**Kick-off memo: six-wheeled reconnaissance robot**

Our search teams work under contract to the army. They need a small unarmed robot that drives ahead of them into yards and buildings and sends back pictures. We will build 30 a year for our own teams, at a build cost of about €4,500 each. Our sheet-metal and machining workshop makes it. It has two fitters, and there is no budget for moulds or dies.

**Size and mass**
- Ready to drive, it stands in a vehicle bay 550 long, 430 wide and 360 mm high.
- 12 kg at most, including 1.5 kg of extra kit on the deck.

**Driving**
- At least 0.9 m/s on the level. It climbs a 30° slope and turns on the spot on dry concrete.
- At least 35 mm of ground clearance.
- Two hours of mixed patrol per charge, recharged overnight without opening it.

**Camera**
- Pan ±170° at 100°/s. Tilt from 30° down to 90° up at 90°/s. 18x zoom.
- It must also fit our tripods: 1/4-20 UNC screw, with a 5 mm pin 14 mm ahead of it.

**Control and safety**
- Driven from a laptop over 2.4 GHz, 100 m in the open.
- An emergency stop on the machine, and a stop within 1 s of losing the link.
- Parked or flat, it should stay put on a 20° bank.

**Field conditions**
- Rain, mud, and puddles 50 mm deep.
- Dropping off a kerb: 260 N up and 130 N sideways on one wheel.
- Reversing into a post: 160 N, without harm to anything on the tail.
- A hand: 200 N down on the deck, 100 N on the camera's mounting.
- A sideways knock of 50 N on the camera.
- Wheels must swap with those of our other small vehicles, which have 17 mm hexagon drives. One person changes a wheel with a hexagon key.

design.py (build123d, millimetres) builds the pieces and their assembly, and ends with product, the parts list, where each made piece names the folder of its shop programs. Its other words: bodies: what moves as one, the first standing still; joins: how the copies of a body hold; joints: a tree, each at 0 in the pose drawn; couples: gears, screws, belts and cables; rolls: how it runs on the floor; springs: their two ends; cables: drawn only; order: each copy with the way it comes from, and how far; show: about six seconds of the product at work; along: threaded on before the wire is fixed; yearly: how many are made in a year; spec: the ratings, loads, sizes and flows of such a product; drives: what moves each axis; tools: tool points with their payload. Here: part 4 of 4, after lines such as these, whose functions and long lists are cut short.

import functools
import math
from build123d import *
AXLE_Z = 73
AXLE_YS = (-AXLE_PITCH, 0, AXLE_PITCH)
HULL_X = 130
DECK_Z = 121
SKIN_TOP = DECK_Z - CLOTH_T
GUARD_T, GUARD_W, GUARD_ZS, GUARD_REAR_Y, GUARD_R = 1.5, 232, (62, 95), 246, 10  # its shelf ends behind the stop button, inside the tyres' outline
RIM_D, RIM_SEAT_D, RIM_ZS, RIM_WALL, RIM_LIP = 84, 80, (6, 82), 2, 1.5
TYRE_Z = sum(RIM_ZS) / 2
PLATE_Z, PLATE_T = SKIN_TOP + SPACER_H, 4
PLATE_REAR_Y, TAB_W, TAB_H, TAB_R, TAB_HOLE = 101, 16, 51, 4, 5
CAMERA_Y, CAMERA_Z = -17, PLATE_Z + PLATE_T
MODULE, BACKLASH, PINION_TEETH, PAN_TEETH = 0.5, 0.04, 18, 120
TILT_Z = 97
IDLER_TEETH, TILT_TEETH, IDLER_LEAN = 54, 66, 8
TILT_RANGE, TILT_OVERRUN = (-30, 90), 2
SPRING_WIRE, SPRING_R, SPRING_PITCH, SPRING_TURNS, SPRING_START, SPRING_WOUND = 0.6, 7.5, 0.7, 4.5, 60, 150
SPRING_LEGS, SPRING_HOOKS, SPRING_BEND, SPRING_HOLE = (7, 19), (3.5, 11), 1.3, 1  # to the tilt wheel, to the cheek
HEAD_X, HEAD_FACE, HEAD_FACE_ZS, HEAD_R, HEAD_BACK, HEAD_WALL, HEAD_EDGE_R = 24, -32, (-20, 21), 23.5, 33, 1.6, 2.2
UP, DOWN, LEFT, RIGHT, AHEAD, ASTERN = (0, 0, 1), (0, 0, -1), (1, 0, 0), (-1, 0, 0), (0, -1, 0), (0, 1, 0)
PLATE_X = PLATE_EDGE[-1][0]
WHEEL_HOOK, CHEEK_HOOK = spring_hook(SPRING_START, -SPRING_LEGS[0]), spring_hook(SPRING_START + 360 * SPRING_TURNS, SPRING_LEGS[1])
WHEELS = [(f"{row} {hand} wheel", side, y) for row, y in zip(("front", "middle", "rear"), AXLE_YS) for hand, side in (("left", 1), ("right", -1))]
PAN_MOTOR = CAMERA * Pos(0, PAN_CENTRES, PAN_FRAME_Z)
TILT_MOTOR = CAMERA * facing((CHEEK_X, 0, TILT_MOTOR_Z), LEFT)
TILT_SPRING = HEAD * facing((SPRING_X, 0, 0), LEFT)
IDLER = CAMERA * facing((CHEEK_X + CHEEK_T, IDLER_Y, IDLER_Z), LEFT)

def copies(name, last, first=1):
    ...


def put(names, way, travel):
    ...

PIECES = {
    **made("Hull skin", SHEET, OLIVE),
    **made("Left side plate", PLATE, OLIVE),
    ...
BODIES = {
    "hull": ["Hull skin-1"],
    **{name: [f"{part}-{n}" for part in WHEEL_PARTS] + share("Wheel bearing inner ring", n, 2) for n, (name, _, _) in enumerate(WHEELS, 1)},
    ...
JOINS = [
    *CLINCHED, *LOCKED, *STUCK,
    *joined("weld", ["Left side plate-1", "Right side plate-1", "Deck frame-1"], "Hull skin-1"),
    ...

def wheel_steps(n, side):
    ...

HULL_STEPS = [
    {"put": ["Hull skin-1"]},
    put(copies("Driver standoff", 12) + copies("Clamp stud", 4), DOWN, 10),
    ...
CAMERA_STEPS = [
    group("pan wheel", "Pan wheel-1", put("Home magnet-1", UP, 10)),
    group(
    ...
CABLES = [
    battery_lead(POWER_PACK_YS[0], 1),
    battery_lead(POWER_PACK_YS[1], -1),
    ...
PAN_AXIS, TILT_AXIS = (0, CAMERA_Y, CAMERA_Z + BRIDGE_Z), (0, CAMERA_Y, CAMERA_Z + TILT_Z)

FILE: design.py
SPRING_TIPS = [tuple((TILT_SPRING * Pos(*hook, k * SPRING_TURNS * SPRING_PITCH - SPRING_HOOKS[k])).position) for k, hook in enumerate((WHEEL_HOOK, CHEEK_HOOK))]

product = {
    "name": "Six-wheeled reconnaissance robot",
    "yearly": 30,
    "pieces": PIECES,
    "bodies": BODIES,
    "joins": JOINS,
    "joints": [
        *[{"name": name, "type": "hinge", "on": "hull", "moves": name, "at": (side * (HULL_X + TYRE_Z), y, AXLE_Z), "axis": LEFT} for name, side, y in WHEELS],
        {"name": "pan", "type": "hinge", "on": "hull", "moves": "yoke", "at": PAN_AXIS, "axis": UP, "range": [-170, 170]},
        {"name": "pan rotor", "type": "hinge", "on": "hull", "moves": "pan rotor", "at": tuple(PAN_MOTOR.position), "axis": UP},
        {"name": "tilt", "type": "hinge", "on": "yoke", "moves": "head", "at": TILT_AXIS, "axis": RIGHT, "range": list(TILT_RANGE)},
        {"name": "idler", "type": "hinge", "on": "yoke", "moves": "idler", "at": tuple(IDLER.position), "axis": RIGHT},
        {"name": "tilt rotor", "type": "hinge", "on": "yoke", "moves": "tilt rotor", "at": tuple(TILT_MOTOR.position), "axis": RIGHT},
    ],
    "couples": [
        {"follows": "pan rotor", "drive": "pan", "ratio": -PAN_TEETH / PINION_TEETH, "between": ["Pan pinion-1", "Pan wheel-1"]},
        {"follows": "idler", "drive": "tilt", "ratio": -TILT_TEETH / IDLER_TEETH, "between": ["Tilt idler-1", "Tilt wheel-1"]},
        {"follows": "tilt rotor", "drive": "idler", "ratio": -IDLER_TEETH / PINION_TEETH, "between": ["Tilt pinion-1", "Tilt idler-1"]},
    ],
    "springs": [{"copy": "Tilt spring-1", "from": ["head", SPRING_TIPS[0]], "to": ["yoke", SPRING_TIPS[1]]}],
    "drives": [
        *[{"joint": name, "by": [f"Wheel gearbox-{n}", f"Gearbox shaft-{n}"], "rated": 1, "peak": 2, "speed": 780} for n, (name, _, _) in enumerate(WHEELS, 1)],
        {"joint": "pan", "by": ["Pan motor-1", "Pan motor shaft-1"], "rated": 0.1, "peak": 0.12, "speed": 100},
        {"joint": "tilt", "by": ["Tilt motor-1", "Tilt motor shaft-1"], "rated": 0.07, "peak": 0.11, "speed": 90},
    ],
    "tools": [{"on": "Deck lid-1", "at": (0, -110, DECK_Z), "payload_kg": 1.5}],  # an estimate, besides the camera
    "rolls": {"along": AHEAD, "wheels": [[name, f"Tyre-{n}"] for n, (name, _, _) in enumerate(WHEELS, 1)]},
    "cables": CABLES,
    "order": [
        *HULL_STEPS,
        *CAMERA_STEPS,
        put(copies("Antenna", 2), UP, 15),
        *[step for n, (_, side, _) in enumerate(WHEELS, 1) for step in wheel_steps(n, side)],
    ],
    "show": [
        {"move": {"roll": 350}, "seconds": 1.5},
        {"move": {"pan": 110, "tilt": -20}, "seconds": 1.2},
        {"move": {"pan": -110, "tilt": 55}, "seconds": 2.2},
        {"move": {"roll": 0, "pan": 0, "tilt": 0}, "seconds": 1.5},
    ],
    "spec": {
        "grams": 8700,
        "volts": 14.4,
        "run_hours": 2,
        "loads": [  # estimates: a stalled wheel, a landing at 10 g on four wheels and its side force, reversing into a post, a hand on tab and lid, a knock on the head
            {"joint": WHEELS[0][0], "newton_metres": 2},
            {"on": "Rim-1", "newtons": 260, "way": UP, "at": (HULL_X + TYRE_Z, AXLE_YS[0], AXLE_Z - RIM_SEAT_D / 2)},
            {"on": "Rim-1", "newtons": 130, "way": RIGHT, "at": (HULL_X + RIM_ZS[1], AXLE_YS[0], AXLE_Z - RIM_SEAT_D / 2)},
            {"on": "Tail guard-1", "newtons": 160, "way": AHEAD, "at": (0, GUARD_REAR_Y, GUARD_ZS[0] + GUARD_T / 2)},
            {"on": "Camera plate-1", "newtons": 100, "way": ASTERN, "at": (PLATE_X - TAB_W / 2, PLATE_REAR_Y - PLATE_T, PLATE_Z + TAB_H - TAB_W / 2)},
            {"on": "Deck lid-1", "newtons": 200, "way": DOWN, "at": (0, -90, SKIN_TOP)},
            {"on": "Head front-1", "newtons": 50, "way": RIGHT, "at": (HEAD_X, CAMERA_Y - 25, CAMERA_Z + TILT_Z)},
        ],
    },
}
